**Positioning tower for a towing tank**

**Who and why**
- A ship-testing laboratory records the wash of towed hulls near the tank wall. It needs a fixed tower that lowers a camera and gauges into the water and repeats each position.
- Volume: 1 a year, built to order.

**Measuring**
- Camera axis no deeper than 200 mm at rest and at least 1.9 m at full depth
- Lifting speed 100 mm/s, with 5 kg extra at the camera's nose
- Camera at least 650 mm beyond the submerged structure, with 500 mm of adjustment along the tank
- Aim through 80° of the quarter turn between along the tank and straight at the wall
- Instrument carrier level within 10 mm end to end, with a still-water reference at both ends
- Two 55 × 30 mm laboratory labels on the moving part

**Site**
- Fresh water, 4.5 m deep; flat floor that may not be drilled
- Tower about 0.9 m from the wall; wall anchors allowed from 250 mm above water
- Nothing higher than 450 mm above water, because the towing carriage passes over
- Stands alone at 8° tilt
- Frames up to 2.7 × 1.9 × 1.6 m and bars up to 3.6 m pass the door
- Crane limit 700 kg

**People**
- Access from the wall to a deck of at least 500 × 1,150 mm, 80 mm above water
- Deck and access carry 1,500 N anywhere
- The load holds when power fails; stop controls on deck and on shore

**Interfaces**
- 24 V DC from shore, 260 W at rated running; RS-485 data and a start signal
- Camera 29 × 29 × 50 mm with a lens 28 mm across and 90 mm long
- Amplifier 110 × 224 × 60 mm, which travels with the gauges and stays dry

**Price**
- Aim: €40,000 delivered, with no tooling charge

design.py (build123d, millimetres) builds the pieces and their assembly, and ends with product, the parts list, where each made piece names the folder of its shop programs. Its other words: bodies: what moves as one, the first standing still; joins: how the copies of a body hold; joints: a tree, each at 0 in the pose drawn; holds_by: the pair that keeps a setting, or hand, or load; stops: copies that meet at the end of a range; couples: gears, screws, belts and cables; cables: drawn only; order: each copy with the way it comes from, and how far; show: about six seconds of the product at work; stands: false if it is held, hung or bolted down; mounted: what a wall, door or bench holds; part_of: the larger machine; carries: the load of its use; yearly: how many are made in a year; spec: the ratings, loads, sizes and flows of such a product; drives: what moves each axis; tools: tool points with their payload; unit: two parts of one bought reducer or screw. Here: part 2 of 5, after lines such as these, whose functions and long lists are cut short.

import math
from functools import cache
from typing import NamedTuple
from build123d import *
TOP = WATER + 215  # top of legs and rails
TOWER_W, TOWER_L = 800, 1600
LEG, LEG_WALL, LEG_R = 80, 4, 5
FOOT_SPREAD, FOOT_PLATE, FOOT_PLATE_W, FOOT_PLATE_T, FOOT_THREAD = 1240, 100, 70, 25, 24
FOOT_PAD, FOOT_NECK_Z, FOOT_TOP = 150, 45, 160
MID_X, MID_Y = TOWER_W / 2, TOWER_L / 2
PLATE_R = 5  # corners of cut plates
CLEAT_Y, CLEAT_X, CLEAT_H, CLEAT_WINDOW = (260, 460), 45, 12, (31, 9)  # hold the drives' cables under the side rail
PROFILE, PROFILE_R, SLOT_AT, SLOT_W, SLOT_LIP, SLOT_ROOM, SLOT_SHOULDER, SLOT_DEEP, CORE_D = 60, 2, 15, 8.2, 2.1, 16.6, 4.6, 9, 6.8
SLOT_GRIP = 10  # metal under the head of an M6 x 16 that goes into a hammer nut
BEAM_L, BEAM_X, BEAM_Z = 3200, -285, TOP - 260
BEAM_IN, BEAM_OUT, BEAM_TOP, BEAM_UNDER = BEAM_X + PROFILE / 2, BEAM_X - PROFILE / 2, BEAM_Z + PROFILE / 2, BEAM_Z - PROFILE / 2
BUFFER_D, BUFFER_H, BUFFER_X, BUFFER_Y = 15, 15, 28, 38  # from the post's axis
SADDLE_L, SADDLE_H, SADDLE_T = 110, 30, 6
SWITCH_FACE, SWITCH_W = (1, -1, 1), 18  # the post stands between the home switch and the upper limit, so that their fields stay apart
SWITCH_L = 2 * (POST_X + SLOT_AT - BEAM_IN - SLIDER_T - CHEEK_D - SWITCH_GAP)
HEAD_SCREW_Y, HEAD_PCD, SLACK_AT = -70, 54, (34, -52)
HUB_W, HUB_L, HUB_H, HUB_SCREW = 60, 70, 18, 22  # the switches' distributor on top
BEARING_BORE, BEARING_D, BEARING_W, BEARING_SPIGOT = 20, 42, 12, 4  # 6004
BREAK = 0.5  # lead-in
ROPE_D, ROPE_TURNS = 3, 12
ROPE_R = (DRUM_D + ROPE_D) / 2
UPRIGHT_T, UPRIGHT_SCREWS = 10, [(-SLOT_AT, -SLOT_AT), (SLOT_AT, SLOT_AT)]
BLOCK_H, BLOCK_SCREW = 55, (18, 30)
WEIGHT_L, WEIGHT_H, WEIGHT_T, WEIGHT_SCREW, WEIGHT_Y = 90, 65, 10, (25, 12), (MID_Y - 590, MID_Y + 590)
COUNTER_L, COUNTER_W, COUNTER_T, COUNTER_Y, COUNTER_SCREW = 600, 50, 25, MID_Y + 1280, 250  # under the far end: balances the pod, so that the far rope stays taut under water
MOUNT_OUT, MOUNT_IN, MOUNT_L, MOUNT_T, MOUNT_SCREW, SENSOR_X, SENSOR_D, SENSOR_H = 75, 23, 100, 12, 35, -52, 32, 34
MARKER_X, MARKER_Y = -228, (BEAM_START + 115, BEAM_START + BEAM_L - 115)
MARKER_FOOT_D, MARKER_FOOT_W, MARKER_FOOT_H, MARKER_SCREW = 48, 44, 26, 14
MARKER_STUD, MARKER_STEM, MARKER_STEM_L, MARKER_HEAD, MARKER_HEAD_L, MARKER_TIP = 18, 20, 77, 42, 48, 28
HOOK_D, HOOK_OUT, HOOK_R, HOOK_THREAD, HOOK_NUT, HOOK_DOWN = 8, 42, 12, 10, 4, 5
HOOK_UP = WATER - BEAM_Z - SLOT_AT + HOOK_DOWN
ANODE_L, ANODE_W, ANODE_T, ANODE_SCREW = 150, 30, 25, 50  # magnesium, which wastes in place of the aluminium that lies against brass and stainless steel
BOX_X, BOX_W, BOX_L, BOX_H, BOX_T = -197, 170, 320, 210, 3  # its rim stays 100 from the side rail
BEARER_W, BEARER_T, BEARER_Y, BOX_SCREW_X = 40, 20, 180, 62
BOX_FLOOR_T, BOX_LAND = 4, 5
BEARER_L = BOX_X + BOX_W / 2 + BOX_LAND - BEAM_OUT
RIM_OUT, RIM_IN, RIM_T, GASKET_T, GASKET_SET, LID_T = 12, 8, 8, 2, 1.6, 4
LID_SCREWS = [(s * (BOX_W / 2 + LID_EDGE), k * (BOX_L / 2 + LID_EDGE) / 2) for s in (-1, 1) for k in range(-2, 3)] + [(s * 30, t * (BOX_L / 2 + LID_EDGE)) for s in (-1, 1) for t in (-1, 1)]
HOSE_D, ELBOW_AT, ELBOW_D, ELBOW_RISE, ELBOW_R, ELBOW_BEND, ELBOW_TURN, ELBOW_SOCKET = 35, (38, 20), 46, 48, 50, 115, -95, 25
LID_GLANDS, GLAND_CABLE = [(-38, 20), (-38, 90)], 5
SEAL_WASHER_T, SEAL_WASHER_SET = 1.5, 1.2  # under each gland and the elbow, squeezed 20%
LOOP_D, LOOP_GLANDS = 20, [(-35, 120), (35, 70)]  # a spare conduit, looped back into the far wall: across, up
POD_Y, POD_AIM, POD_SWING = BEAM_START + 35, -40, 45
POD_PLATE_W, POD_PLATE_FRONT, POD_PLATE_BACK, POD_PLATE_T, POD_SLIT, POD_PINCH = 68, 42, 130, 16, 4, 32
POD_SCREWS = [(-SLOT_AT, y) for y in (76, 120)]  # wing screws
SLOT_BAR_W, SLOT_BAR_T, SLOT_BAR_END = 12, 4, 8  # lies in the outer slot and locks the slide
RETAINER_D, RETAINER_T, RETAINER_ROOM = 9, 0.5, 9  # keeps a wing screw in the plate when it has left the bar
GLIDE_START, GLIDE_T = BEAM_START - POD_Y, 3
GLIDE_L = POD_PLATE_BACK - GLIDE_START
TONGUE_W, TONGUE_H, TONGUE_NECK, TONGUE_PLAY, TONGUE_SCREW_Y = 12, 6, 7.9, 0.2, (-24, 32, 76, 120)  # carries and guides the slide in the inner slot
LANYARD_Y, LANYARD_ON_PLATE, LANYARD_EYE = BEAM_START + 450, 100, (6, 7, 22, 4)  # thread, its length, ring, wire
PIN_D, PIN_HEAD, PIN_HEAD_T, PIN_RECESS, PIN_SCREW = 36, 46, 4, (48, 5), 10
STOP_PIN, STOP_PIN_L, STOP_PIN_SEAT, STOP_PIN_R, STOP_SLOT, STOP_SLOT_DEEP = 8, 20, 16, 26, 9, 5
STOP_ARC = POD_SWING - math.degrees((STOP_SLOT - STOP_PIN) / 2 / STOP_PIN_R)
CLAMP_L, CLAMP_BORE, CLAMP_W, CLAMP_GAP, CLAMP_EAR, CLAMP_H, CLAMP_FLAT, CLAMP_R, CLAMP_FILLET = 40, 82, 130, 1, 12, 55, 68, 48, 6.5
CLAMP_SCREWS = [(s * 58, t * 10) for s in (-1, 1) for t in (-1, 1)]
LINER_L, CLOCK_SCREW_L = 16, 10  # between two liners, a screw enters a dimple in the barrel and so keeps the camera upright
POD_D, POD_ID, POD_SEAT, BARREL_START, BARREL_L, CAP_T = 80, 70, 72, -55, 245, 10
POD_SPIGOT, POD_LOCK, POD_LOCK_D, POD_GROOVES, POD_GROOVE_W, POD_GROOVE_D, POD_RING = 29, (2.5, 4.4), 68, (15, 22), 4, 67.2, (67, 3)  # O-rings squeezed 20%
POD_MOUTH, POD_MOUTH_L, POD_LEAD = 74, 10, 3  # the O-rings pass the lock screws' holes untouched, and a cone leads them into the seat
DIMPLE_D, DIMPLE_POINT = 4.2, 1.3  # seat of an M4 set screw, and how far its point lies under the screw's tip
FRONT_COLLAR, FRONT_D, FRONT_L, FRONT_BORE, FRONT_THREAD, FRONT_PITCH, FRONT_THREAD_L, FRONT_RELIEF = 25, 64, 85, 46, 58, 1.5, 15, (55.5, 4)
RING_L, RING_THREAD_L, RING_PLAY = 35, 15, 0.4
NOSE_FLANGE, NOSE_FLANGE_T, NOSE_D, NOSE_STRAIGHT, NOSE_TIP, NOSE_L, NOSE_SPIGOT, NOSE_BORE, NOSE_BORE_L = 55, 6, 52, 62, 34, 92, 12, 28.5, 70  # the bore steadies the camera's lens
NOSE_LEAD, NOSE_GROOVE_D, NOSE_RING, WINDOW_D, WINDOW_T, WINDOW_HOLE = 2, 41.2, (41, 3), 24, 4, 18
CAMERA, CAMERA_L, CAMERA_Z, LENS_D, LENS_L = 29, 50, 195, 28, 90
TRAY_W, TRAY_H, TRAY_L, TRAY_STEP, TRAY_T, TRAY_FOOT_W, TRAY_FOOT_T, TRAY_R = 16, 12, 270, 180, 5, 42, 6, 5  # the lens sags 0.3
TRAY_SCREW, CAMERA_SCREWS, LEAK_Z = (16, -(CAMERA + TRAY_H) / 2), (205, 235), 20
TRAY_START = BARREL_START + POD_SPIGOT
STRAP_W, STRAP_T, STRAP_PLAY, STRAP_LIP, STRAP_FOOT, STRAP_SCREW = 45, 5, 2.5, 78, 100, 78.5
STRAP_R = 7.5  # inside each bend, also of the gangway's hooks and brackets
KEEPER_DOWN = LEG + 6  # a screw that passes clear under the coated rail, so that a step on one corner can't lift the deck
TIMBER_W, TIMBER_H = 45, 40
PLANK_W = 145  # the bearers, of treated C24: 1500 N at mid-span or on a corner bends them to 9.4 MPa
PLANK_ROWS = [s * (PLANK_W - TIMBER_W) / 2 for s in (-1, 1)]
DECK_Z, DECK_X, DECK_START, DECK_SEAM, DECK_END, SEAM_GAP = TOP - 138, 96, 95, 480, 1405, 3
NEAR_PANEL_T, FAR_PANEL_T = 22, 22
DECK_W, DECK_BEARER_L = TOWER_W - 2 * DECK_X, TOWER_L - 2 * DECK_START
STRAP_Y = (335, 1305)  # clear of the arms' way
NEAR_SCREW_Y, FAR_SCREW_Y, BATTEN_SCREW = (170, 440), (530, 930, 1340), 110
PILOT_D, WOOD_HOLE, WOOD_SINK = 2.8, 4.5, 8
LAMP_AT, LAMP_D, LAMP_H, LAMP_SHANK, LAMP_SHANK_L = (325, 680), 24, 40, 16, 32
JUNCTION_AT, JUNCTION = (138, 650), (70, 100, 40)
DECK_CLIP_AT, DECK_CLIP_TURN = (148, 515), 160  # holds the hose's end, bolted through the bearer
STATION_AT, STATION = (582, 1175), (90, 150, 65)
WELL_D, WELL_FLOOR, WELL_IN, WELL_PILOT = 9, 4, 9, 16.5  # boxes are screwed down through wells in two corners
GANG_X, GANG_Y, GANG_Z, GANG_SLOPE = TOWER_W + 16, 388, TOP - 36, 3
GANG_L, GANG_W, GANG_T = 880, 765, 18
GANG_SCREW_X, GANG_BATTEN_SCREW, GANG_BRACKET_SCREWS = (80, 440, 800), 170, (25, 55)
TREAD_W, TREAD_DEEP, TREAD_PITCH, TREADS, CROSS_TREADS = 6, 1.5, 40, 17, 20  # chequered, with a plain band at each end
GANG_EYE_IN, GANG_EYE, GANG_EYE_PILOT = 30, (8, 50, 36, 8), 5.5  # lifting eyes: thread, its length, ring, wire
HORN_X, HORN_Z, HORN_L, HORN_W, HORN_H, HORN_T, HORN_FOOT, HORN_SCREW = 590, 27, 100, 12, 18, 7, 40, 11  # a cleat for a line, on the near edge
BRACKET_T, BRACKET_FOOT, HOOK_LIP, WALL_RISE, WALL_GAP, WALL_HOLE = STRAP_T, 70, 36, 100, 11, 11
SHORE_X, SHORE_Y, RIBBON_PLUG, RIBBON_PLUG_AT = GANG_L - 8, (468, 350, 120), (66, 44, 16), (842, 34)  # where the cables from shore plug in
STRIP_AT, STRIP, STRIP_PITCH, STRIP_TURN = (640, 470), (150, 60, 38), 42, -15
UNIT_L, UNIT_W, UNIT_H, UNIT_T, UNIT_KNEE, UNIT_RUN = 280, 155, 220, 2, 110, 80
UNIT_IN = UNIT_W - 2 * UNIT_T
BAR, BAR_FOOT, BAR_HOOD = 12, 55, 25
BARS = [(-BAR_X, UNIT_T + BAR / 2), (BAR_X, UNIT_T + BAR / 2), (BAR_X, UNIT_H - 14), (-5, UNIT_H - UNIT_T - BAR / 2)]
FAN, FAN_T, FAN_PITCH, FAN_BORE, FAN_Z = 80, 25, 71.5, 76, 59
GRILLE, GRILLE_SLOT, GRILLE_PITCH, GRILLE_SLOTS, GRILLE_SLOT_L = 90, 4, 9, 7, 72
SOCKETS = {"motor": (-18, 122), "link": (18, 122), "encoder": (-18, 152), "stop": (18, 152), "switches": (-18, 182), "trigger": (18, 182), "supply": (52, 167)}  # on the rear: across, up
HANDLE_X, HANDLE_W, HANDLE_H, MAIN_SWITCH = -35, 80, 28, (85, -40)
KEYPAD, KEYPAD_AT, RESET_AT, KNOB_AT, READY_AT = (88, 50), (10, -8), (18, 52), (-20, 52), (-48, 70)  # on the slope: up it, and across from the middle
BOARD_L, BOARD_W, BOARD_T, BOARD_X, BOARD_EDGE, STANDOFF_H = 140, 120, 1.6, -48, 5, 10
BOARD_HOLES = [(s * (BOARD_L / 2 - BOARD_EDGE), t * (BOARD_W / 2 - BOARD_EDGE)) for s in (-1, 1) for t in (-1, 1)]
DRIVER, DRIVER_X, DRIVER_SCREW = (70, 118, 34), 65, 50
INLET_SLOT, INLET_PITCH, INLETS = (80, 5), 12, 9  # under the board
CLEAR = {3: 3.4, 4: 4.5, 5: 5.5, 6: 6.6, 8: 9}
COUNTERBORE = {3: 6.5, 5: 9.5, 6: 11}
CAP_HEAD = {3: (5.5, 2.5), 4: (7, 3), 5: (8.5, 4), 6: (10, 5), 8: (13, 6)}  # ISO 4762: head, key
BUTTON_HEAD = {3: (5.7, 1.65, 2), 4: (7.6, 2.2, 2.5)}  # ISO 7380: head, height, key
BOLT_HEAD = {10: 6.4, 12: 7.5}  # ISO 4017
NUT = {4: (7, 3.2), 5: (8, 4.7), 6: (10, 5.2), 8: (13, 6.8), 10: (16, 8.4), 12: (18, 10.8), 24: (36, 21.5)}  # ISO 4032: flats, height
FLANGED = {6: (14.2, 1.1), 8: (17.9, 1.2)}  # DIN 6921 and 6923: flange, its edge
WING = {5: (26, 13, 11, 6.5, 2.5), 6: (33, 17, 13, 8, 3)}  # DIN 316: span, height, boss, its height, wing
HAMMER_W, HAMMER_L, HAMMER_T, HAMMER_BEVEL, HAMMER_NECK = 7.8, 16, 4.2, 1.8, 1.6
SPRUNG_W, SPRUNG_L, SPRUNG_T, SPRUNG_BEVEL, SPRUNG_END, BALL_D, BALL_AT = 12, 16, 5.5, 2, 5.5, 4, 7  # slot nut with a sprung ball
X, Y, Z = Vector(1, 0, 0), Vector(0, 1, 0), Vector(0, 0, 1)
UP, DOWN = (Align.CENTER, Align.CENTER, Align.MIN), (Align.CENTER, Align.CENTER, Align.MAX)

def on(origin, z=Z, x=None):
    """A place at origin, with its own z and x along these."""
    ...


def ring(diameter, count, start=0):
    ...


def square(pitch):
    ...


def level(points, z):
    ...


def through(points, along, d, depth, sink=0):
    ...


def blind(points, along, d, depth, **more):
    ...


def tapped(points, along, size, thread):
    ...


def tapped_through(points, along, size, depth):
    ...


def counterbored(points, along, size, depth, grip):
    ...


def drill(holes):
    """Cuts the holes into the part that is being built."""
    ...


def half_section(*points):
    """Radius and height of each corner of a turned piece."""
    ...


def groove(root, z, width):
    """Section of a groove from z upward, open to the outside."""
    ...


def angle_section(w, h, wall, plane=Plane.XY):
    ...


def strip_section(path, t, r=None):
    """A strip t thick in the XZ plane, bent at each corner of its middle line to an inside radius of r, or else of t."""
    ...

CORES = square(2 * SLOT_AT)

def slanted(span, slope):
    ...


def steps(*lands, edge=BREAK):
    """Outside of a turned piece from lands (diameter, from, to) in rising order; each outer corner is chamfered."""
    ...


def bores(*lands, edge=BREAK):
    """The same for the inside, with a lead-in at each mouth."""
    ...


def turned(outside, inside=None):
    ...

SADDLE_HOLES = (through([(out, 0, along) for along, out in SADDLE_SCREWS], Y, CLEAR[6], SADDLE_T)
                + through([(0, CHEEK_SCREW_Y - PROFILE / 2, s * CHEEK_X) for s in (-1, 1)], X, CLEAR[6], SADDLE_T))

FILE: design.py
@cache
def make_saddle():
    with BuildPart() as part:
        extrude(angle_section(PROFILE, SADDLE_H, SADDLE_T), SADDLE_L / 2, both=True)
        drill(SADDLE_HOLES)
    return part.part


ARM_UP = TOP - PROFILE / 2 - BEAM_Z
UPRIGHT_BLOCK_SCREWS = [(s * BLOCK_SCREW[0], PROFILE / 2 + BLOCK_SCREW[1]) for s in (-1, 1)]
UPRIGHT_ARM_SCREWS = [(u, ARM_UP + v) for u, v in CORES]
UPRIGHT_HOLES = through(level(UPRIGHT_SCREWS + UPRIGHT_BLOCK_SCREWS, UPRIGHT_T), -Z, CLEAR[6], UPRIGHT_T) + through(level(UPRIGHT_ARM_SCREWS, UPRIGHT_T), -Z, CLEAR[8], UPRIGHT_T)


@cache
def make_upright():
    with BuildPart() as part:
        with Locations((0, -PROFILE / 2)):
            Box(PROFILE, ARM_UP + PROFILE, UPRIGHT_T, align=(Align.CENTER, Align.MIN, Align.MIN))
        drill(UPRIGHT_HOLES)
    return part.part


ACROSS_BEAM = [(s * SLOT_AT, 0) for s in (-1, 1)]
BLOCK_HOLES = counterbored(level(ACROSS_BEAM, BLOCK_H), -Z, 6, BLOCK_H, SLOT_GRIP)
BLOCK_TAPS = tapped([(-PROFILE / 2, s * BLOCK_SCREW[0], BLOCK_SCREW[1]) for s in (-1, 1)], X, 6, 12)


@cache
def make_corner_block():
    with BuildPart() as part:
        Box(PROFILE, PROFILE, BLOCK_H, align=UP)
        drill(BLOCK_HOLES + BLOCK_TAPS)
    return part.part


WEIGHT_SCREWS = [(s * WEIGHT_SCREW[0], WEIGHT_SCREW[1]) for s in (-1, 1)]


@cache
def make_trim_weight():
    with BuildPart() as part:
        with BuildSketch():
            RectangleRounded(WEIGHT_L, WEIGHT_H, PLATE_R)
            with Locations(*WEIGHT_SCREWS):
                Circle(CLEAR[6] / 2 + 0.2, mode=Mode.SUBTRACT)
        extrude(amount=WEIGHT_T)
    return part.part


COUNTER_SCREWS = [(s * SLOT_AT, s * COUNTER_SCREW) for s in (-1, 1)]
COUNTER_HOLES = counterbored(level(COUNTER_SCREWS, -COUNTER_T), Z, 6, COUNTER_T, SLOT_GRIP)


@cache
def make_counterweight():
    with BuildPart() as part:
        Box(COUNTER_W, COUNTER_L, COUNTER_T, align=DOWN)
        drill(COUNTER_HOLES)
    return part.part


MOUNT_SCREWS = [(-SLOT_AT, s * MOUNT_SCREW) for s in (-1, 1)]
MOUNT_HOLES = tapped_through([(SENSOR_X, 0, MOUNT_T)], -Z, 12, MOUNT_T)


@cache
def make_sensor_mount():
    with BuildPart() as part:
        with BuildSketch():
            with Locations((MOUNT_IN, 0)):
                RectangleRounded(MOUNT_IN + MOUNT_OUT, MOUNT_L, PLATE_R, align=(Align.MAX, Align.CENTER))
            with Locations(*MOUNT_SCREWS):
                Circle(CLEAR[6] / 2, mode=Mode.SUBTRACT)
        extrude(amount=MOUNT_T)
        drill(MOUNT_HOLES)
    return part.part


MARKER_OUT = MARKER_X - BEAM_IN
MARKER_FOOT_HOLES = (counterbored([(MARKER_FOOT_D, s * MARKER_SCREW, 0) for s in (-1, 1)], -X, 6, MARKER_FOOT_D, SLOT_GRIP)
                     + tapped([(MARKER_FOOT_D, 0, -HOOK_DOWN)], -X, HOOK_D, HOOK_THREAD))
MARKER_FOOT_TAP = tapped_through([(MARKER_OUT, 0, MARKER_FOOT_H / 2)], -Z, 12, MARKER_FOOT_H)


@cache
def make_marker_foot():
    with BuildPart() as part:
        Box(MARKER_FOOT_D, MARKER_FOOT_W, MARKER_FOOT_H, align=(Align.MIN, Align.CENTER, Align.CENTER))
        drill(MARKER_FOOT_HOLES + MARKER_FOOT_TAP)
    return part.part


MARKER_H = MARKER_STEM_L + MARKER_HEAD_L
MARKER = steps((12, -MARKER_STUD, 0), (MARKER_STEM, 0, MARKER_STEM_L), (MARKER_HEAD, MARKER_STEM_L, MARKER_H), edge=1.5)
MARKER_RELIEF = (9.4, -4, 4)
MARKER_HOLE = tapped([(0, 0, MARKER_H)], -Z, 6, 14)


@cache
def make_marker_post():
    """Stands out of the water at each end of the beam, as a mark for levelling it."""
    with BuildPart() as part:
        revolve(turned(MARKER), Axis.Z)
        revolve(groove(*MARKER_RELIEF), Axis.Z, mode=Mode.SUBTRACT)
        drill(MARKER_HOLE)
    return part.part


@cache
def make_gauge_hook():
    """Its tip meets the still surface when the beam is at home."""
    with BuildPart() as part:
        with BuildLine(Plane.XZ):
            FilletPolyline((-HOOK_THREAD, 0), (HOOK_OUT, 0), (HOOK_OUT, HOOK_UP), radius=HOOK_R)
        with BuildSketch(Plane.YZ.offset(-HOOK_THREAD)):
            Circle(HOOK_D / 2)
        sweep()
    return part.part


# ---------------------------------------------------------------- instrument box

BEARER_HOLES = (counterbored(level(ACROSS_BEAM, BEARER_T), -Z, 6, BEARER_T, SLOT_GRIP)
                + tapped_through([(BOX_X - BEAM_X + s * BOX_SCREW_X, 0, BEARER_T) for s in (-1, 1)], -Z, 6, BEARER_T))


@cache
def make_box_bearer():
    with BuildPart() as part:
        with Locations((-PROFILE / 2, 0)):
            Box(BEARER_L, BEARER_W, BEARER_T, align=(Align.MIN, Align.CENTER, Align.MIN))
        drill(BEARER_HOLES)
    return part.part


BOX_SCREWS = [(s * BOX_SCREW_X, t * BEARER_Y) for s in (-1, 1) for t in (-1, 1)]


@cache
def make_box_floor():
    with BuildPart() as part:
        with BuildSketch():
            RectangleRounded(BOX_W + 2 * BOX_LAND, 2 * BEARER_Y + BEARER_W, PLATE_R)
            with Locations(*BOX_SCREWS):
                Circle(CLEAR[6] / 2, mode=Mode.SUBTRACT)
        extrude(amount=BOX_FLOOR_T)
    return part.part


BOX_PATH = [(BOX_W / 2 - BOX_T, (BOX_L - BOX_T) / 2), ((BOX_T - BOX_W) / 2, (BOX_L - BOX_T) / 2), ((BOX_T - BOX_W) / 2, (BOX_T - BOX_L) / 2), (BOX_W / 2 - BOX_T, (BOX_T - BOX_L) / 2)]


@cache
def make_box_wall():
    """Three sides of the box; y is up, and the far side lies at -z."""
    with BuildPart() as part:
        extrude(strip_section(BOX_PATH, BOX_T), BOX_H, Y)
        drill(through(level(LOOP_GLANDS, -BOX_L / 2), Z, 32.3, BOX_T))
    return part.part


@cache
def make_box_side():
    with BuildPart() as part:
        Box(BOX_L, BOX_H, BOX_T, align=(Align.CENTER, Align.MIN, Align.MIN))
    return part.part


def lid_outline(window, holes):
    with BuildSketch() as outline:
        RectangleRounded(BOX_W + 2 * RIM_OUT, BOX_L + 2 * RIM_OUT, PLATE_R)
        if window:
            RectangleRounded(BOX_W - 2 * RIM_IN, BOX_L - 2 * RIM_IN, PLATE_R, mode=Mode.SUBTRACT)
        if holes:
            with Locations(*LID_SCREWS):
                Circle(CLEAR[4] / 2, mode=Mode.SUBTRACT)
    return outline.sketch


RIM_HOLES = tapped_through(level(LID_SCREWS, RIM_T), -Z, 4, RIM_T)  # outside the walls, so that no thread leaks


@cache
def make_box_rim():
    with BuildPart() as part:
        extrude(lid_outline(True, False), RIM_T)
        drill(RIM_HOLES)
    return part.part


@cache
def make_box_gasket():
    with BuildPart() as part:
        extrude(lid_outline(True, True), GASKET_T)
    return part.part


@cache
def make_box_lid():
    with BuildPart() as part:
        extrude(lid_outline(False, True), LID_T)
        drill(through([(*ELBOW_AT, LID_T)], -Z, 50.3, LID_T) + through(level(LID_GLANDS, LID_T), -Z, 16.2, LID_T))
    return part.part


# ---------------------------------------------------------------- pod

POD_STOP_AT = (-SLOT_AT, POD_SCREWS[0][1] - SLOT_BAR_END - HAMMER_W / 2)  # its screw is reached through the plate
TONGUE_SCREWS = [(SLOT_AT, y) for y in TONGUE_SCREW_Y]
POD_PLATE_HOLES = (counterbored(level(POD_SCREWS, POD_PLATE_T), -Z, 5, POD_PLATE_T, POD_PLATE_T - RETAINER_ROOM) + through([(*POD_STOP_AT, POD_PLATE_T)], -Z, CLEAR[6], POD_PLATE_T)
                   + tapped(level(TONGUE_SCREWS, POD_PLATE_T), -Z, 4, 9))
LANYARD_HOLE = tapped([(POD_PLATE_W / 2, LANYARD_ON_PLATE, POD_PLATE_T / 2)], -X, 6, 10)
PINCH_Z = (POD_PLATE_T - PIN_RECESS[1]) / 2 + 1.5
PINCH_HOLES = (through([(-POD_PLATE_W / 2, -POD_PINCH, PINCH_Z)], X, CLEAR[6], (POD_PLATE_W - POD_SLIT) / 2)
               + tapped_through([(POD_PLATE_W / 2, -POD_PINCH, PINCH_Z)], -X, 6, (POD_PLATE_W - POD_SLIT) / 2))


def pod_plate_outline():
    with BuildSketch() as outline:
        with Locations((0, -POD_PLATE_FRONT)):
            RectangleRounded(POD_PLATE_W, POD_PLATE_FRONT + POD_PLATE_BACK, 2, align=(Align.CENTER, Align.MIN))
    return outline.sketch


def stop_arc():
    with BuildSketch() as outline:
        with BuildLine(mode=Mode.PRIVATE) as arc:
            CenterArc((0, 0), STOP_PIN_R, POD_AIM + 90 - STOP_ARC, 2 * STOP_ARC)
        SlotArc(arc.edges()[0], STOP_SLOT)
    return outline.sketch


@cache
def make_pod_plate():
    """Slides under the beam, and off its end with the pod in its clamp. Its slit eye pinches the swivel pin, and the arc under it limits the aim."""
    with BuildPart() as part:
        extrude(pod_plate_outline(), POD_PLATE_T)
        Cylinder(PIN_D / 2, POD_PLATE_T, align=UP, mode=Mode.SUBTRACT)
        with Locations((0, 0, POD_PLATE_T)):
            Cylinder(PIN_RECESS[0] / 2, PIN_RECESS[1], align=DOWN, mode=Mode.SUBTRACT)
        Box(POD_SLIT, POD_PLATE_FRONT, POD_PLATE_T, align=(Align.CENTER, Align.MAX, Align.MIN), mode=Mode.SUBTRACT)
        extrude(stop_arc(), STOP_SLOT_DEEP, Z, mode=Mode.SUBTRACT)
        drill(POD_PLATE_HOLES + PINCH_HOLES + LANYARD_HOLE)
    return part.part


def glide_outline(width):
    with BuildSketch() as outline:
        with Locations((0, GLIDE_START + GLIDE_L / 2)):
            RectangleRounded(width, GLIDE_L, 3)
    return outline.sketch


@cache
def make_pod_glide():
    """Lies between the plate and the beam."""
    with BuildPart() as part:
        extrude(glide_outline(PROFILE), GLIDE_T)
        for size, points in ((4, TONGUE_SCREWS), (5, POD_SCREWS), (6, [POD_STOP_AT])):
            drill(through(level(points, GLIDE_T), -Z, CLEAR[size], GLIDE_T))
    return part.part


TONGUE_NECK_H = SLOT_LIP + TONGUE_PLAY
TONGUE_HOLES = through([(0, y, TONGUE_H) for y in TONGUE_SCREW_Y], -Z, CLEAR[4], TONGUE_H, sink=9)


@cache
def make_pod_tongue():
    """Its neck runs between the slot's lips and its head on them, clear of the slanted flanks."""
    with BuildPart() as part:
        extrude(glide_outline(TONGUE_NECK), TONGUE_NECK_H)
        extrude(Plane.XY.offset(TONGUE_NECK_H) * glide_outline(TONGUE_W), TONGUE_H - TONGUE_NECK_H)
        drill(TONGUE_HOLES)
    return part.part


SLOT_BAR_PITCH = POD_SCREWS[1][1] - POD_SCREWS[0][1]
SLOT_BAR_HOLES = tapped_through([(0, 0, 0), (SLOT_BAR_PITCH, 0, 0)], -Z, 5, SLOT_BAR_T)


@cache
def make_slot_bar():
    with BuildPart() as part:
        with BuildSketch():
            with Locations((SLOT_BAR_PITCH / 2, 0)):
                RectangleRounded(SLOT_BAR_PITCH + 2 * SLOT_BAR_END, SLOT_BAR_W, 2)
        extrude(amount=-SLOT_BAR_T)
        drill(SLOT_BAR_HOLES)
    return part.part


PIN_L = POD_PLATE_T - PIN_RECESS[1] + 0.1
SWIVEL_PIN = steps((PIN_D - 0.05, 0, PIN_L), (PIN_HEAD, PIN_L, PIN_L + PIN_HEAD_T))
PIN_SCREWS = [(s * PIN_SCREW, 0) for s in (-1, 1)]
PIN_GRIP = 8.5
SWIVEL_PIN_HOLES = counterbored(level(PIN_SCREWS, PIN_L + PIN_HEAD_T), -Z, 6, PIN_L + PIN_HEAD_T, PIN_GRIP)


@cache
def make_swivel_pin():
    with BuildPart() as part:
        revolve(turned(SWIVEL_PIN), Axis.Z)
        drill(SWIVEL_PIN_HOLES)
    return part.part


def clamp_top_outline():
    with BuildSketch() as outline:
        half = [(CLAMP_W / 2, CLAMP_GAP), (CLAMP_W / 2, CLAMP_GAP + CLAMP_EAR + 4), (CLAMP_FLAT / 2, CLAMP_H)]
        Polygon(*half, *[(-x, y) for x, y in half[::-1]], align=None)
        Circle(CLAMP_BORE / 2, mode=Mode.SUBTRACT)
    return outline.sketch


CLAMP_TOP_HOLES = (tapped([(x, CLAMP_GAP, z) for x, z in CLAMP_SCREWS], Y, 5, 12)
                   + tapped_through([(0, CLAMP_H, z) for z, _ in PIN_SCREWS], -Y, 6, CLAMP_H - CLAMP_BORE / 2 + 0.5)
                   + blind([(STOP_PIN_R, CLAMP_H, 0)], -Y, STOP_PIN - 0.02, STOP_PIN_SEAT, ream=True))


@cache
def make_clamp_top():
    with BuildPart() as part:
        extrude(clamp_top_outline(), CLAMP_L / 2, both=True)
        drill(CLAMP_TOP_HOLES)
    return part.part


def clamp_cap_outline():
    with BuildSketch() as outline:
        Circle(CLAMP_R)
        Rectangle(CLAMP_W, 2 * (CLAMP_GAP + CLAMP_EAR))
        fillet([v for v in outline.vertices() if v.Y < -CLAMP_GAP and abs(v.X) < CLAMP_R], CLAMP_FILLET)
        Circle(CLAMP_BORE / 2, mode=Mode.SUBTRACT)
        with Locations((0, -CLAMP_GAP)):
            Rectangle(CLAMP_W, CLAMP_W, align=(Align.CENTER, Align.MIN), mode=Mode.SUBTRACT)
    return outline.sketch


CLAMP_CAP_HOLES = through([(x, -CLAMP_GAP, z) for x, z in CLAMP_SCREWS], -Y, CLEAR[5], CLAMP_EAR) + tapped_through([(0, -CLAMP_R, 0)], Y, 4, CLAMP_R - CLAMP_BORE / 2 + 0.5)


@cache
def make_clamp_cap():
    with BuildPart() as part:
        extrude(clamp_cap_outline(), CLAMP_L / 2, both=True)
        drill(CLAMP_CAP_HOLES)
    return part.part


LOCK_AT = POD_LOCK[0] + POD_LOCK[1] / 2
LOCK_WAYS = [Vector(*p) for p in ring(2, 3, 30)]
BARREL_END = [(POD_MOUTH / 2 + BREAK, 0), (POD_MOUTH / 2, BREAK), (POD_MOUTH / 2, POD_MOUTH_L), (POD_SEAT / 2, POD_MOUTH_L + POD_LEAD), (POD_SEAT / 2, POD_SPIGOT + 1), (POD_ID / 2, POD_SPIGOT + 1)]
BARREL = steps((POD_D, 0, BARREL_L)), BARREL_END + [(r, BARREL_L - z) for r, z in BARREL_END[::-1]]
BARREL_HOLES = [h for z in (LOCK_AT, BARREL_L - LOCK_AT) for way in LOCK_WAYS for h in tapped_through([way * (POD_D / 2) + Z * z], -way, 4, (POD_D - POD_MOUTH) / 2 + 0.5)]
BARREL_DIMPLE = blind([(0, -POD_D / 2, -BARREL_START)], Y, DIMPLE_D, POD_D / 2 - CLAMP_R + CLOCK_SCREW_L + DIMPLE_POINT, pointed=True)


@cache
def make_pod_barrel():
    with BuildPart() as part:
        revolve(turned(*BARREL), Axis.Z)
        drill(BARREL_HOLES + BARREL_DIMPLE)
    return part.part


SPIGOT_GROOVES = [(POD_GROOVE_D, z, POD_GROOVE_W) for z in POD_GROOVES]  # from the barrel's end inward
LOCK_LAND, LOCK_LAND_L, SEAL_LAND = POD_MOUTH - 0.2, POD_MOUTH_L - 0.5, POD_SEAT - 0.06
REAR_CAP = steps((POD_D, -CAP_T, 0), (LOCK_LAND, 0, LOCK_LAND_L), (SEAL_LAND, LOCK_LAND_L, POD_SPIGOT))
REAR_CAP_DIMPLES = [h for way in LOCK_WAYS for h in blind([way * (LOCK_LAND / 2) + Z * LOCK_AT], -way, DIMPLE_D, (LOCK_LAND - POD_LOCK_D) / 2 + DIMPLE_POINT, pointed=True)]
TRAY_SCREWS = [(s * TRAY_SCREW[0], TRAY_SCREW[1]) for s in (-1, 1)]
REAR_CAP_HOLES = tapped(level(TRAY_SCREWS, POD_SPIGOT), -Z, 3, 8)
PENETRATOR_HOLE = through([(0, 0, -CAP_T)], Z, 16.2, CAP_T + POD_SPIGOT)


@cache
def make_pod_rear_cap():
    with BuildPart() as part:
        revolve(turned(REAR_CAP), Axis.Z)
        for cut in SPIGOT_GROOVES:
            revolve(groove(*cut), Axis.Z, mode=Mode.SUBTRACT)
        drill(REAR_CAP_HOLES + REAR_CAP_DIMPLES + PENETRATOR_HOLE)
    return part.part


FRONT_END = FRONT_L + FRONT_THREAD_L
POD_FRONT = (steps((SEAL_LAND, -POD_SPIGOT, -LOCK_LAND_L), (LOCK_LAND, -LOCK_LAND_L, 0), (POD_D, 0, FRONT_COLLAR), (FRONT_D, FRONT_COLLAR, FRONT_L), (FRONT_THREAD, FRONT_L, FRONT_END), edge=1),
             bores((FRONT_BORE, -POD_SPIGOT, FRONT_END), edge=1))
FRONT_GROOVES = [(root, -z - width, width) for root, z, width in ((POD_LOCK_D, *POD_LOCK), *SPIGOT_GROOVES)]
FRONT_THREAD_RELIEF = (FRONT_RELIEF[0], FRONT_L, FRONT_RELIEF[1])


@cache
def make_pod_front():
    with BuildPart() as part:
        revolve(turned(*POD_FRONT), Axis.Z)
        for cut in (*FRONT_GROOVES, FRONT_THREAD_RELIEF):
            revolve(groove(*cut), Axis.Z, mode=Mode.SUBTRACT)
    return part.part


RING_LIP = FRONT_THREAD_L + NOSE_FLANGE_T
NOSE_RING_SECTION = (steps((FRONT_D, 0, RING_L)),
                     [(FRONT_THREAD / 2, 0), (FRONT_THREAD / 2, RING_THREAD_L), (FRONT_THREAD / 2 + 0.2, RING_THREAD_L), (FRONT_THREAD / 2 + 0.2, RING_LIP),
                      ((NOSE_D + RING_PLAY) / 2, RING_LIP), ((NOSE_D + RING_PLAY) / 2, RING_L)])


@cache
def make_nose_ring():
    with BuildPart() as part:
        revolve(turned(*NOSE_RING_SECTION), Axis.Z)
    return part.part


NOSE = ([*steps((FRONT_BORE - 0.1, -NOSE_SPIGOT, 0), (NOSE_FLANGE, 0, NOSE_FLANGE_T), (NOSE_D, NOSE_FLANGE_T, NOSE_STRAIGHT))[:-2],
         (NOSE_D / 2, NOSE_STRAIGHT), (NOSE_TIP / 2 + 2, NOSE_L - 4), (NOSE_TIP / 2 - 2, NOSE_L)],
        [*bores((NOSE_BORE, -NOSE_SPIGOT, NOSE_BORE_L), edge=NOSE_LEAD)[:2], (NOSE_BORE / 2, NOSE_BORE_L), (WINDOW_HOLE / 2, NOSE_BORE_L),
         *bores((WINDOW_HOLE, NOSE_BORE_L, NOSE_L - WINDOW_T), (WINDOW_D + 0.1, NOSE_L - WINDOW_T, NOSE_L))[2:]])
NOSE_GROOVE = (NOSE_GROOVE_D, -(NOSE_SPIGOT + POD_GROOVE_W) / 2, POD_GROOVE_W)


@cache
def make_pod_nose():
    with BuildPart() as part:
        revolve(turned(*NOSE), Axis.Z)
        revolve(groove(*NOSE_GROOVE), Axis.Z, mode=Mode.SUBTRACT)
    return part.part


TRAY_UNDER = -CAMERA / 2 - TRAY_H
TRAY_FOOT_HOLES = through([(0, y, z) for y, z in TRAY_SCREWS], X, CLEAR[3], TRAY_FOOT_T)
TRAY_HOLES = (through([(z - TRAY_START, 0, -CAMERA / 2) for z in (*CAMERA_SCREWS, LEAK_Z)], -Z, CLEAR[3], TRAY_H)
              + blind([(LEAK_Z - TRAY_START, 0, -CAMERA / 2)], -Z, COUNTERBORE[3], TRAY_H - TRAY_T, flat=True))


def tray_outline():
    with BuildSketch(Plane.XY.offset(TRAY_UNDER)) as outline:
        Rectangle(TRAY_L, TRAY_W, align=(Align.MIN, Align.CENTER))
        Rectangle(TRAY_FOOT_T, TRAY_FOOT_W, align=(Align.MIN, Align.CENTER))
        fillet([v for v in outline.vertices() if abs(v.X - TRAY_FOOT_T) < 0.1 and abs(v.Y) < TRAY_W], TRAY_R)
    return outline.sketch


@cache
def make_pod_tray():
    """x runs along the pod from the rear cap; the end under the camera is thinner, to pass the front's bore."""
    with BuildPart() as part:
        extrude(tray_outline(), TRAY_H, Z)
        with Locations((TRAY_STEP, 0, TRAY_UNDER)):
            Box(TRAY_L, TRAY_W, TRAY_H - TRAY_T, align=(Align.MIN, Align.CENTER, Align.MIN), mode=Mode.SUBTRACT)
        drill(TRAY_FOOT_HOLES + TRAY_HOLES)
    return part.part


# ---------------------------------------------------------------- deck and gangway

STRAP_SIDE, STRAP_UNDER = LEG / 2 + STRAP_PLAY + STRAP_T / 2, DECK_Z - TIMBER_H - STRAP_T - TOP
STRAP_PATH = [(STRAP_FOOT, STRAP_UNDER + STRAP_T / 2), (STRAP_SIDE, STRAP_UNDER + STRAP_T / 2), (STRAP_SIDE, STRAP_T / 2), (-STRAP_SIDE, STRAP_T / 2), (-STRAP_SIDE, -STRAP_LIP)]
STRAP_HOLES = through([(STRAP_SCREW, 0, STRAP_UNDER)], Z, WOOD_HOLE, STRAP_T, WOOD_SINK) + tapped_through([(STRAP_SIDE + STRAP_T / 2, 0, -KEEPER_DOWN)], -X, 5, STRAP_T)


@cache
def make_deck_strap():
    """Hooks over a top rail, whose top lies at the origin, and reaches under a bearer."""
    with BuildPart() as part:
        extrude(strip_section(STRAP_PATH, STRAP_T, STRAP_R), STRAP_W / 2, Y, both=True)
        drill(STRAP_HOLES)
    return part.part


def pilots(above, below=(), rows=(0,)):
    return blind([(x, y, TIMBER_H) for x in above for y in rows], -Z, PILOT_D, 32) + blind([(x, y, 0) for x in below for y in rows], Z, PILOT_D, 28)


def timber(start, end, width, holes):
    with BuildPart() as part:
        with Locations((start, 0, 0)):
            Box(end - start, width, TIMBER_H, align=(Align.MIN, Align.CENTER, Align.MIN))
        drill(holes)
    return part.part


BEARER_X = (DECK_X + PLANK_W / 2, TOWER_W - DECK_X - PLANK_W / 2)
END_STRAP_Y = (LEG / 2 + STRAP_SCREW, TOWER_L - LEG / 2 - STRAP_SCREW)
BRACKET_SCREW_X = [*GANG_BRACKET_SCREWS, *(GANG_L - x for x in GANG_BRACKET_SCREWS)]
GANG_EYE_X = (GANG_EYE_IN, GANG_L - GANG_EYE_IN)
DECK_BEARER = (DECK_START, DECK_START + DECK_BEARER_L, PLANK_W, pilots(NEAR_SCREW_Y + FAR_SCREW_Y, STRAP_Y + END_STRAP_Y, PLANK_ROWS)
               + through([(DECK_CLIP_AT[1], BEARER_X[0] - DECK_CLIP_AT[0], TIMBER_H)], -Z, CLEAR[6], TIMBER_H))

DECK_BATTEN = (PLANK_W - DECK_W / 2, DECK_W / 2 - PLANK_W, TIMBER_W, pilots((-BATTEN_SCREW, BATTEN_SCREW)))
GANG_BEARER = (0, GANG_L, PLANK_W, pilots(GANG_SCREW_X, BRACKET_SCREW_X, PLANK_ROWS) + blind([(x, 0, TIMBER_H) for x in GANG_EYE_X], -Z, GANG_EYE_PILOT, 34)
               + blind([(HORN_X + s * HORN_SCREW, -PLANK_W / 2, HORN_Z) for s in (-1, 1)], Y, PILOT_D, 32))
GANG_BATTEN = (PLANK_W - GANG_W / 2, GANG_W / 2 - PLANK_W, TIMBER_W, pilots((-GANG_BATTEN_SCREW, GANG_BATTEN_SCREW)))


@cache
def make_deck_bearer():
    return timber(*DECK_BEARER)


@cache
def make_deck_batten():
    return timber(*DECK_BATTEN)


@cache
def make_gangway_bearer():
    return timber(*GANG_BEARER)


@cache
def make_gangway_batten():
    return timber(*GANG_BATTEN)


BATTEN_Y = (DECK_START + TIMBER_W / 2, DECK_END - TIMBER_W / 2)
NEAR_SCREWS, FAR_SCREWS = ([(x + off, y) for x in BEARER_X for off in PLANK_ROWS for y in rows] + [(MID_X + s * BATTEN_SCREW, batten) for s in (-1, 1)]
                           for rows, batten in zip((NEAR_SCREW_Y, FAR_SCREW_Y), BATTEN_Y))
GANG_BEARER_Y, GANG_HOOK_Y, GANG_BATTEN_X = (PLANK_W / 2, GANG_W - PLANK_W / 2), (TIMBER_W / 2, GANG_W - TIMBER_W / 2), (TIMBER_W / 2, GANG_L - TIMBER_W / 2)
GANG_EYES = [(x, y) for x in GANG_EYE_X for y in GANG_BEARER_Y]
GANG_SCREWS = [(x, y + off) for y in GANG_BEARER_Y for off in PLANK_ROWS for x in GANG_SCREW_X] + [(x, GANG_W / 2 + s * GANG_BATTEN_SCREW) for x in GANG_BATTEN_X for s in (-1, 1)]


def board_holes(screws, t, corner=(0, 0)):
    return through([(x - corner[0], y - corner[1], t) for x, y in screws], -Z, WOOD_HOLE, t, WOOD_SINK)


def wells(size):
    """Two opposite corners of a box."""
    return [(s * (size[0] / 2 - WELL_IN), s * (WELL_IN - size[1] / 2)) for s in (-1, 1)]


def wells_at(size, at, turn=0):
    return [tuple(Vector(at) + Vector(p).rotate(Axis.Z, turn))[:2] for p in wells(size)]


DECK_WELLS = wells_at(JUNCTION, JUNCTION_AT) + wells_at(STATION, STATION_AT)
GANG_WELLS = wells_at(STRIP, STRIP_AT, STRIP_TURN) + wells_at(RIBBON_PLUG, RIBBON_PLUG_AT)
NEAR_CORNER, FAR_CORNER = (DECK_X, DECK_START), (DECK_X, DECK_SEAM + SEAM_GAP)
NEAR_PANEL = ((DECK_W, DECK_SEAM - DECK_START, NEAR_PANEL_T), board_holes(NEAR_SCREWS, NEAR_PANEL_T, NEAR_CORNER))
FAR_PANEL = ((DECK_W, DECK_END - FAR_CORNER[1], FAR_PANEL_T), board_holes(FAR_SCREWS, FAR_PANEL_T, FAR_CORNER)
             + through([(LAMP_AT[0] - FAR_CORNER[0], LAMP_AT[1] - FAR_CORNER[1], FAR_PANEL_T)], -Z, LAMP_SHANK + 0.5, FAR_PANEL_T)
             + through([(DECK_CLIP_AT[0] - FAR_CORNER[0], DECK_CLIP_AT[1] - FAR_CORNER[1], FAR_PANEL_T)], -Z, CLEAR[6], FAR_PANEL_T)
             + blind([(x - FAR_CORNER[0], y - FAR_CORNER[1], FAR_PANEL_T) for x, y in DECK_WELLS], -Z, PILOT_D, WELL_PILOT))
GANG_BOARD = ((GANG_L, GANG_W, GANG_T), board_holes(GANG_SCREWS, GANG_T) + blind(level(GANG_WELLS, GANG_T), -Z, PILOT_D, WELL_PILOT) + through(level(GANG_EYES, GANG_T), -Z, CLEAR[8], GANG_T))
TREAD_X = [GANG_L / 2 + (k - (CROSS_TREADS - 1) / 2) * TREAD_PITCH for k in range(CROSS_TREADS)]
TREAD_Y = [GANG_W / 2 + (k - (TREADS - 1) / 2) * TREAD_PITCH for k in range(TREADS)]


@cache
def make_near_panel():
    with BuildPart() as part:
        Box(*NEAR_PANEL[0], align=Align.MIN)
        drill(NEAR_PANEL[1])
    return part.part


@cache
def make_far_panel():
    with BuildPart() as part:
        Box(*FAR_PANEL[0], align=Align.MIN)
        drill(FAR_PANEL[1])
    return part.part


@cache
def make_gangway_board():
    with BuildPart() as part:
        Box(*GANG_BOARD[0], align=Align.MIN)
        with Locations(*[(x, GANG_W / 2, GANG_T) for x in TREAD_X]):
            Box(TREAD_W, GANG_W, TREAD_DEEP, align=DOWN, mode=Mode.SUBTRACT)  # against slipping
        with Locations(*[(GANG_L / 2, y, GANG_T) for y in TREAD_Y]):
            Box(TREAD_X[-1] - TREAD_X[0], TREAD_W, TREAD_DEEP, align=DOWN, mode=Mode.SUBTRACT)
        drill(GANG_BOARD[1])
    return part.part


def sloped(x, z):
    """A point of the gangway's side view, seen level from its origin."""
    a = math.radians(GANG_SLOPE)
    return x * math.cos(a) - z * math.sin(a), x * math.sin(a) + z * math.cos(a)


def foot_level(x):
    """Height of the middle of a bracket's foot under the sloping bearers, seen level."""
    return x * math.tan(math.radians(GANG_SLOPE)) - slanted(BRACKET_T / 2, GANG_SLOPE)


HOOK_WEB, HOOK_INNER, HOOK_TOP = TOWER_W + STRAP_PLAY + BRACKET_T / 2 - GANG_X, TOWER_W - LEG - STRAP_PLAY - BRACKET_T / 2 - GANG_X, TOP + BRACKET_T / 2 - GANG_Z
GANG_HOOK_PATH = [(BRACKET_FOOT, foot_level(BRACKET_FOOT)), (HOOK_WEB, foot_level(HOOK_WEB)), (HOOK_WEB, HOOK_TOP), (HOOK_INNER, HOOK_TOP), (HOOK_INNER, HOOK_TOP - HOOK_LIP)]
WALL_PATH = [(-BRACKET_FOOT, foot_level(-BRACKET_FOOT)), (WALL_GAP, foot_level(WALL_GAP)), (WALL_GAP, WALL_RISE)]


def bracket_holes(side):
    return through([(x, 0, z) for x, z in (sloped(side * along, -BRACKET_T) for along in GANG_BRACKET_SCREWS)], Z.rotate(Axis.Y, -GANG_SLOPE), WOOD_HOLE, BRACKET_T, WOOD_SINK)


GANG_HOOK_HOLES, WALL_BRACKET_HOLES = bracket_holes(1), bracket_holes(-1)


@cache
def make_gangway_hook():
    with BuildPart() as part:
        extrude(strip_section(GANG_HOOK_PATH, BRACKET_T, STRAP_R), TIMBER_W / 2, Y, both=True)
        drill(GANG_HOOK_HOLES)
    return part.part


@cache
def make_wall_bracket():
    with BuildPart() as part:
        extrude(strip_section(WALL_PATH, BRACKET_T, STRAP_R), TIMBER_W / 2, Y, both=True)
        with BuildSketch(Plane.YZ):
            with Locations((0, WALL_RISE - 2 * WALL_HOLE)):
                SlotOverall(2 * WALL_HOLE, WALL_HOLE)  # for an M10 anchor in the tank's wall
        extrude(amount=2 * WALL_GAP, mode=Mode.SUBTRACT)
        drill(WALL_BRACKET_HOLES)
    return part.part


# ---------------------------------------------------------------- deck units

UNIT_TILT = math.atan2(UNIT_RUN, UNIT_H - UNIT_KNEE)
UNIT_OUTLINE = [(-UNIT_L / 2, 0), (-UNIT_L / 2, UNIT_KNEE), (UNIT_RUN - UNIT_L / 2, UNIT_H), (UNIT_L / 2, UNIT_H), (UNIT_L / 2, 0)]
HOOD_PATH = [((UNIT_T - UNIT_L) / 2, 0), ((UNIT_T - UNIT_L) / 2, UNIT_KNEE - UNIT_T / 2 * math.tan(UNIT_TILT / 2)),
             (UNIT_RUN - UNIT_L / 2 + UNIT_T / 2 * math.tan(math.pi / 4 - UNIT_TILT / 2), UNIT_H - UNIT_T / 2), ((UNIT_L - UNIT_T) / 2, UNIT_H - UNIT_T / 2), ((UNIT_L - UNIT_T) / 2, 0)]
SLOPE = on(((UNIT_RUN - UNIT_L) / 2, 0, (UNIT_KNEE + UNIT_H) / 2), (-math.cos(UNIT_TILT), 0, math.sin(UNIT_TILT)), (math.sin(UNIT_TILT), 0, math.cos(UNIT_TILT)))
REAR = on((UNIT_L / 2, 0, 0), X, Y)  # x across, y up
KEYPAD_SEAT, RESET_SEAT, KNOB_SEAT = (SLOPE * Pos(up, -across) for up, across in (KEYPAD_AT, RESET_AT, KNOB_AT))
READY_SEAT, SWITCH_SEAT = on((-UNIT_L / 2, *READY_AT), -X), Pos(*MAIN_SWITCH, UNIT_H)
SOCKET_SEATS = [REAR * Pos(*p) for p in SOCKETS.values()]
FAN_SEAT = REAR * Pos(0, FAN_Z)
FAN_SEATS = [FAN_SEAT * Pos(*p) for p in square(FAN_PITCH)]
HANDLE_SEATS = [Pos(HANDLE_X, s * HANDLE_W / 2, UNIT_H) for s in (-1, 1)]
HOOD_SEATS = [on((math.copysign(UNIT_L / 2, x), s * BAR_HOOD, z), X * math.copysign(1, x)) for x, z in BARS[:3] for s in (-1, 1)]


@cache
def make_unit_hood():
    with BuildPart() as part:
        extrude(strip_section(HOOD_PATH, UNIT_T), UNIT_IN / 2, Y, both=True)
        for d, seats in ((CLEAR[4], HOOD_SEATS + HANDLE_SEATS + FAN_SEATS), (12.2, [RESET_SEAT, KNOB_SEAT, READY_SEAT]), (16.2, SOCKET_SEATS + [KEYPAD_SEAT]), (22.3, [SWITCH_SEAT]), (FAN_BORE, [FAN_SEAT])):
            with Locations(*seats):
                Cylinder(d / 2, UNIT_T, align=DOWN, mode=Mode.SUBTRACT)
    return part.part


UNIT_FEET = [(x, s * BAR_FOOT) for x, _ in BARS[:2] for s in (-1, 1)]
STANDOFFS = [(BOARD_X + x, y) for x, y in BOARD_HOLES]
DRIVER_SCREWS = [(DRIVER_X, s * DRIVER_SCREW) for s in (-1, 1)]


@cache
def make_unit_floor():
    with BuildPart() as part:
        with BuildSketch():
            Rectangle(UNIT_L - 2 * UNIT_T, UNIT_IN)
            with Locations(*UNIT_FEET, *DRIVER_SCREWS):
                Circle(CLEAR[4] / 2, mode=Mode.SUBTRACT)
            with Locations(*STANDOFFS):
                Circle(CLEAR[3] / 2, mode=Mode.SUBTRACT)
            with Locations((BOARD_X, 0)), GridLocations(INLET_PITCH, 0, INLETS, 1):
                SlotOverall(*INLET_SLOT, rotation=90, mode=Mode.SUBTRACT)
        extrude(amount=UNIT_T)
    return part.part


@cache
def make_unit_side():
    with BuildPart() as part:
        with BuildSketch() as outline:
            Polygon(*UNIT_OUTLINE[::-1], align=None)
            fillet([v for v in outline.vertices() if v.Y > 0.1], 2 * UNIT_T)
            with Locations(*BARS):
                Circle(CLEAR[4] / 2, mode=Mode.SUBTRACT)
        extrude(amount=UNIT_T)
    return part.part


BAR_HOLES = ([h for s in (-1, 1) for h in tapped([(0, s * UNIT_IN / 2, 0)], Y * -s, 4, 10)] + tapped_through([(0, s * BAR_FOOT, BAR / 2) for s in (-1, 1)], -Z, 4, BAR)
             + tapped_through([(BAR / 2, s * BAR_HOOD, 0) for s in (-1, 1)], -X, 4, BAR))


@cache
def make_unit_bar():
    with BuildPart() as part:
        Box(BAR, UNIT_IN, BAR)
        drill(BAR_HOLES)
    return part.part


@cache
def make_fan_grille():
    with BuildPart() as part:
        with BuildSketch():
            RectangleRounded(GRILLE, GRILLE, 3)
            with GridLocations(GRILLE_PITCH, 0, GRILLE_SLOTS, 1):
                SlotOverall(GRILLE_SLOT_L, GRILLE_SLOT, rotation=90, mode=Mode.SUBTRACT)
            with Locations(*square(FAN_PITCH)):
                Circle(CLEAR[4] / 2, mode=Mode.SUBTRACT)
        extrude(amount=UNIT_T)
    return part.part


@cache
def make_axis_board():
    with BuildPart() as part:
        with BuildSketch():
            Rectangle(BOARD_L, BOARD_W)
            with Locations(*BOARD_HOLES):
                Circle(1.6, mode=Mode.SUBTRACT)
        extrude(amount=BOARD_T)
    return part.part


# ---------------------------------------------------------------- bought parts

def hexagon(flats, z=0):
    with BuildSketch(Plane.XY.offset(z)) as section:
        RegularPolygon(flats / 2, 6, major_radius=False)
    return section.sketch


def shank(d, length):
    return [(0, -length), (d / 2 - 0.1 * d, -length), (d / 2, 0.1 * d - length)]


@cache
def make_cap_screw(d, length):
    """ISO 4762"""
    head, key = CAP_HEAD[d]
    with BuildPart() as part:
        revolve(half_section(*shank(d, length), (d / 2, 0), (head / 2, 0), (head / 2, 0.9 * d), (head / 2 - 0.1 * d, d), (0, d)), Axis.Z)
        extrude(hexagon(key, d), -0.55 * d, mode=Mode.SUBTRACT)
    return part.part


@cache
def make_button_screw(d, length):
    """ISO 7380"""
    head, high, key = BUTTON_HEAD[d]
    with BuildPart() as part:
        revolve(half_section(*shank(d, length), (d / 2, 0), (head / 2, 0), (head / 2, 0.15 * high), (0.4 * head, 0.65 * high), (0.24 * head, high), (0, high)), Axis.Z)
        extrude(hexagon(key, high), -0.65 * high, mode=Mode.SUBTRACT)
    return part.part


@cache
def make_sunk_screw(d, length):
    """ISO 10642"""
    with BuildPart() as part:
        revolve(half_section(*shank(d, length), (d / 2, -0.62 * d), (1.12 * d, 0), (0, 0)), Axis.Z)
        extrude(hexagon(0.6 * d), -0.38 * d, mode=Mode.SUBTRACT)
    return part.part


@cache
def make_set_screw(d, length):
    """ISO 4026"""
    with BuildPart() as part:
        revolve(half_section(*shank(d, length), (d / 2, 0), (0, 0)), Axis.Z)
        extrude(hexagon(d / 2), -0.4 * d, mode=Mode.SUBTRACT)
    return part.part


@cache
def make_wood_screw(d, length):
    with BuildPart() as part:
        revolve(half_section((0, -length), (d / 2, 1.2 * d - length), (d / 2, -d / 2), (d, 0), (0, 0)), Axis.Z)
        for turn in (0, 90):
            Box(d, 0.2 * d, 0.3 * d, rotation=(0, 0, turn), align=DOWN, mode=Mode.SUBTRACT)
    return part.part


@cache
def make_bolt(d, length):
    """ISO 4017"""
    with BuildPart() as part:
        extrude(hexagon(NUT[d][0]), BOLT_HEAD[d])
        revolve(half_section(*shank(d, length), (d / 2, 0), (0, 0)), Axis.Z)
    return part.part


@cache
def make_nut(d, flats=None, high=None):
    """ISO 4032, or the thin lock nut of a gland or panel part."""
    with BuildPart() as part:
        extrude(hexagon(flats or NUT[d][0]), high or NUT[d][1])
        Hole(d / 2)
    return part.part


def flange_section(d):
    flange, edge = FLANGED[d]
    return half_section((0, 0), (flange / 2, 0), (flange / 2, edge), (d / 2 + 1, 2 * edge), (0, 2 * edge))


@cache
def make_flange_bolt(d, length):
    """DIN 6921"""
    with BuildPart() as part:
        extrude(hexagon(NUT[d][0]), 1.1 * d)
        revolve(flange_section(d), Axis.Z)
        revolve(half_section(*shank(d, length), (d / 2, 0), (0, 0)), Axis.Z)
    return part.part


@cache
def make_flange_nut(d):
    """DIN 6923"""
    with BuildPart() as part:
        extrude(hexagon(NUT[d][0]), d)
        revolve(flange_section(d), Axis.Z)
        Hole(d / 2)
    return part.part


@cache
def make_wing_screw(d, length):
    """DIN 316"""
    span, high, boss, boss_h, t = WING[d]
    lobe = span / 6
    with BuildPart() as part:
        revolve(half_section(*shank(d, length), (d / 2, 0), (boss / 2, 0), (boss / 2 - 1, boss_h), (0, boss_h)), Axis.Z)
        with BuildSketch(Plane.XZ):
            Polygon((boss / 4, 1), (span / 2 - lobe / 2, high - 1.7 * lobe), (span / 2 - 1.7 * lobe, high - lobe / 2), (boss / 4, boss_h - 1), align=None)
            with Locations((span / 2 - lobe, high - lobe)):
                Circle(lobe)
            mirror(about=Plane.YZ)
        extrude(amount=t / 2, both=True)
    return part.part


@cache
def make_eye(d, length, outside, wire):
    """A ring on a collar, which seats on the work."""
    with BuildPart() as part:
        revolve(half_section(*shank(d, length), (d / 2, 0), (1.2 * d, 0), (1.2 * d, wire / 3), (wire / 4, wire), (0, wire)), Axis.Z)
        with Locations(on((0, 0, outside / 2 + wire / 4), Y)):
            Torus((outside - wire) / 2, wire / 2)
    return part.part


@cache
def make_fan_nut():
    """ISO 10511 M4, with a nylon insert."""
    with BuildPart() as part:
        extrude(hexagon(NUT[4][0]), NUT[4][1])
        Cylinder(3.3, 5, align=UP)
        Hole(2)
    return part.part


@cache
def make_seal_washer(bore, outside, t=SEAL_WASHER_T):
    with BuildPart() as part:
        Cylinder(outside / 2, t, align=UP)
        Hole(bore / 2)
    return part.part


@cache
def make_clip(w, t, out, up, bore):
    with BuildPart() as part:
        with Locations((-w / 2, 0)):
            Box(out + w / 2, w, t, align=(Align.MIN, Align.CENTER, Align.MIN))
        Hole(3.2)
        with Locations(on((out, 0, up), Y)):
            Cylinder(up, w)
            Hole(bore / 2)
    return part.part


HORN_SCREWS = [(s * HORN_SCREW, 0) for s in (-1, 1)]


@cache
def make_horn_cleat():
    with BuildPart() as part:
        with BuildSketch():
            SlotOverall(HORN_FOOT, HORN_W)
        extrude(amount=HORN_H - HORN_T)
        with BuildSketch(Plane.XY.offset(HORN_H)):
            SlotOverall(HORN_L, HORN_W)
        extrude(amount=-HORN_T)
        fillet(part.edges().group_by(Axis.Z)[-1], 1.5)
        drill(board_holes(HORN_SCREWS, HORN_H))
    return part.part


ANODE_SCREWS = [(s * ANODE_SCREW, 0) for s in (-1, 1)]


@cache
def make_anode():
    with BuildPart() as part:
        Box(ANODE_L, ANODE_W, ANODE_T, align=UP)
        chamfer(part.edges().group_by(Axis.Z)[-1], 5)
        drill(counterbored(level(ANODE_SCREWS, ANODE_T), -Z, 6, ANODE_T, SLOT_GRIP))
    return part.part


@cache
def make_cable_cleat():
    """Its window lies toward +x of the screw."""
    with BuildPart() as part:
        with Locations((-6, 0)):
            Box(CLEAT_WINDOW[0] + 19, 12, CLEAT_H, align=(Align.MIN, Align.CENTER, Align.MIN))
        Hole(CLEAR[4] / 2)
        with Locations((9, 0)):
            Box(CLEAT_WINDOW[0], 12, CLEAT_WINDOW[1], align=(Align.MIN, Align.CENTER, Align.MIN), mode=Mode.SUBTRACT)
    return part.part


@cache
def make_hammer_nut():
    with BuildPart() as part:
        Box(HAMMER_W, HAMMER_L, HAMMER_T, align=DOWN)
        chamfer(part.edges().filter_by(Axis.X).group_by(Axis.Z)[0], HAMMER_BEVEL)
        Box(HAMMER_W, HAMMER_W, HAMMER_NECK, align=UP)
        Hole(3)
    return part.part


@cache
def make_sprung_nut():
    """Its ball presses on the slot's floor, so that it stays where it is put in an upright slot."""
    with BuildPart() as part:
        with Locations((SPRUNG_L / 2 - SPRUNG_END, 0)):
            Box(SPRUNG_L, SPRUNG_W, SPRUNG_T, align=DOWN)
        chamfer(part.edges().filter_by(Axis.X).group_by(Axis.Z)[0], SPRUNG_BEVEL)
        Box(HAMMER_W, HAMMER_W, HAMMER_NECK, align=UP)
        Hole(3)
        with Locations((BALL_AT, 0, SLOT_LIP - SLOT_DEEP)):
            Sphere(BALL_D / 2, align=UP)
    return part.part


@cache
def make_levelling_foot():
    with BuildPart() as part:
        revolve(half_section((0, 0), (FOOT_PAD / 2, 0), (FOOT_PAD / 2, 10), (24, 26), (18, 30), (0, 30)), Axis.Z)
        extrude(hexagon(30, 30), FOOT_NECK_Z - 30)
        Cylinder(FOOT_THREAD / 2, FOOT_TOP, align=UP)
    return part.part


@cache
def make_buffer():
    with BuildPart() as part:
        Cylinder(BUFFER_D / 2, BUFFER_H, align=UP)
        fillet(part.edges().group_by(Axis.Z)[-1], 2)
        Cylinder(2, 10, align=DOWN)
    return part.part


@cache
def make_limit_switch():
    """Its sensing face looks along +x; two tongues in the slot keep it from turning."""
    with BuildPart() as part:
        Box(SWITCH_L, SWITCH_W, SWITCH_W, align=UP)
        fillet(part.edges().filter_by(Axis.Z), 1.5)
        with Locations((0, 7), (0, -7)):
            Box(8, 4, 1.5, align=DOWN)
        drill(counterbored([(0, 0, SWITCH_W)], -Z, 6, SWITCH_W, SLOT_GRIP))
    return part.part


@cache
def make_slack_switch():
    with BuildPart() as part:
        extrude(hexagon(11), 10)
        Cylinder(ROPE_R - SLACK_AT[0] - ROPE_D / 2, 51, align=UP)
        Cylinder(2.5, 10, align=DOWN)
    return part.part


@cache
def make_switch_hub():
    with BuildPart() as part:
        Box(HUB_W, HUB_L, HUB_H - 6, align=UP)
        fillet(part.edges().filter_by(Axis.Z), 4)
        with GridLocations(34, 34, 2, 2):
            Cylinder(7, HUB_H, align=UP)
        with Locations((0, HUB_SCREW), (0, -HUB_SCREW)):
            Hole(CLEAR[4] / 2)
    return part.part


@cache
def make_bearing_inner():
    with BuildPart() as part:
        Cylinder(13.5, BEARING_W, align=UP)
        Hole(BEARING_BORE / 2)
    return part.part
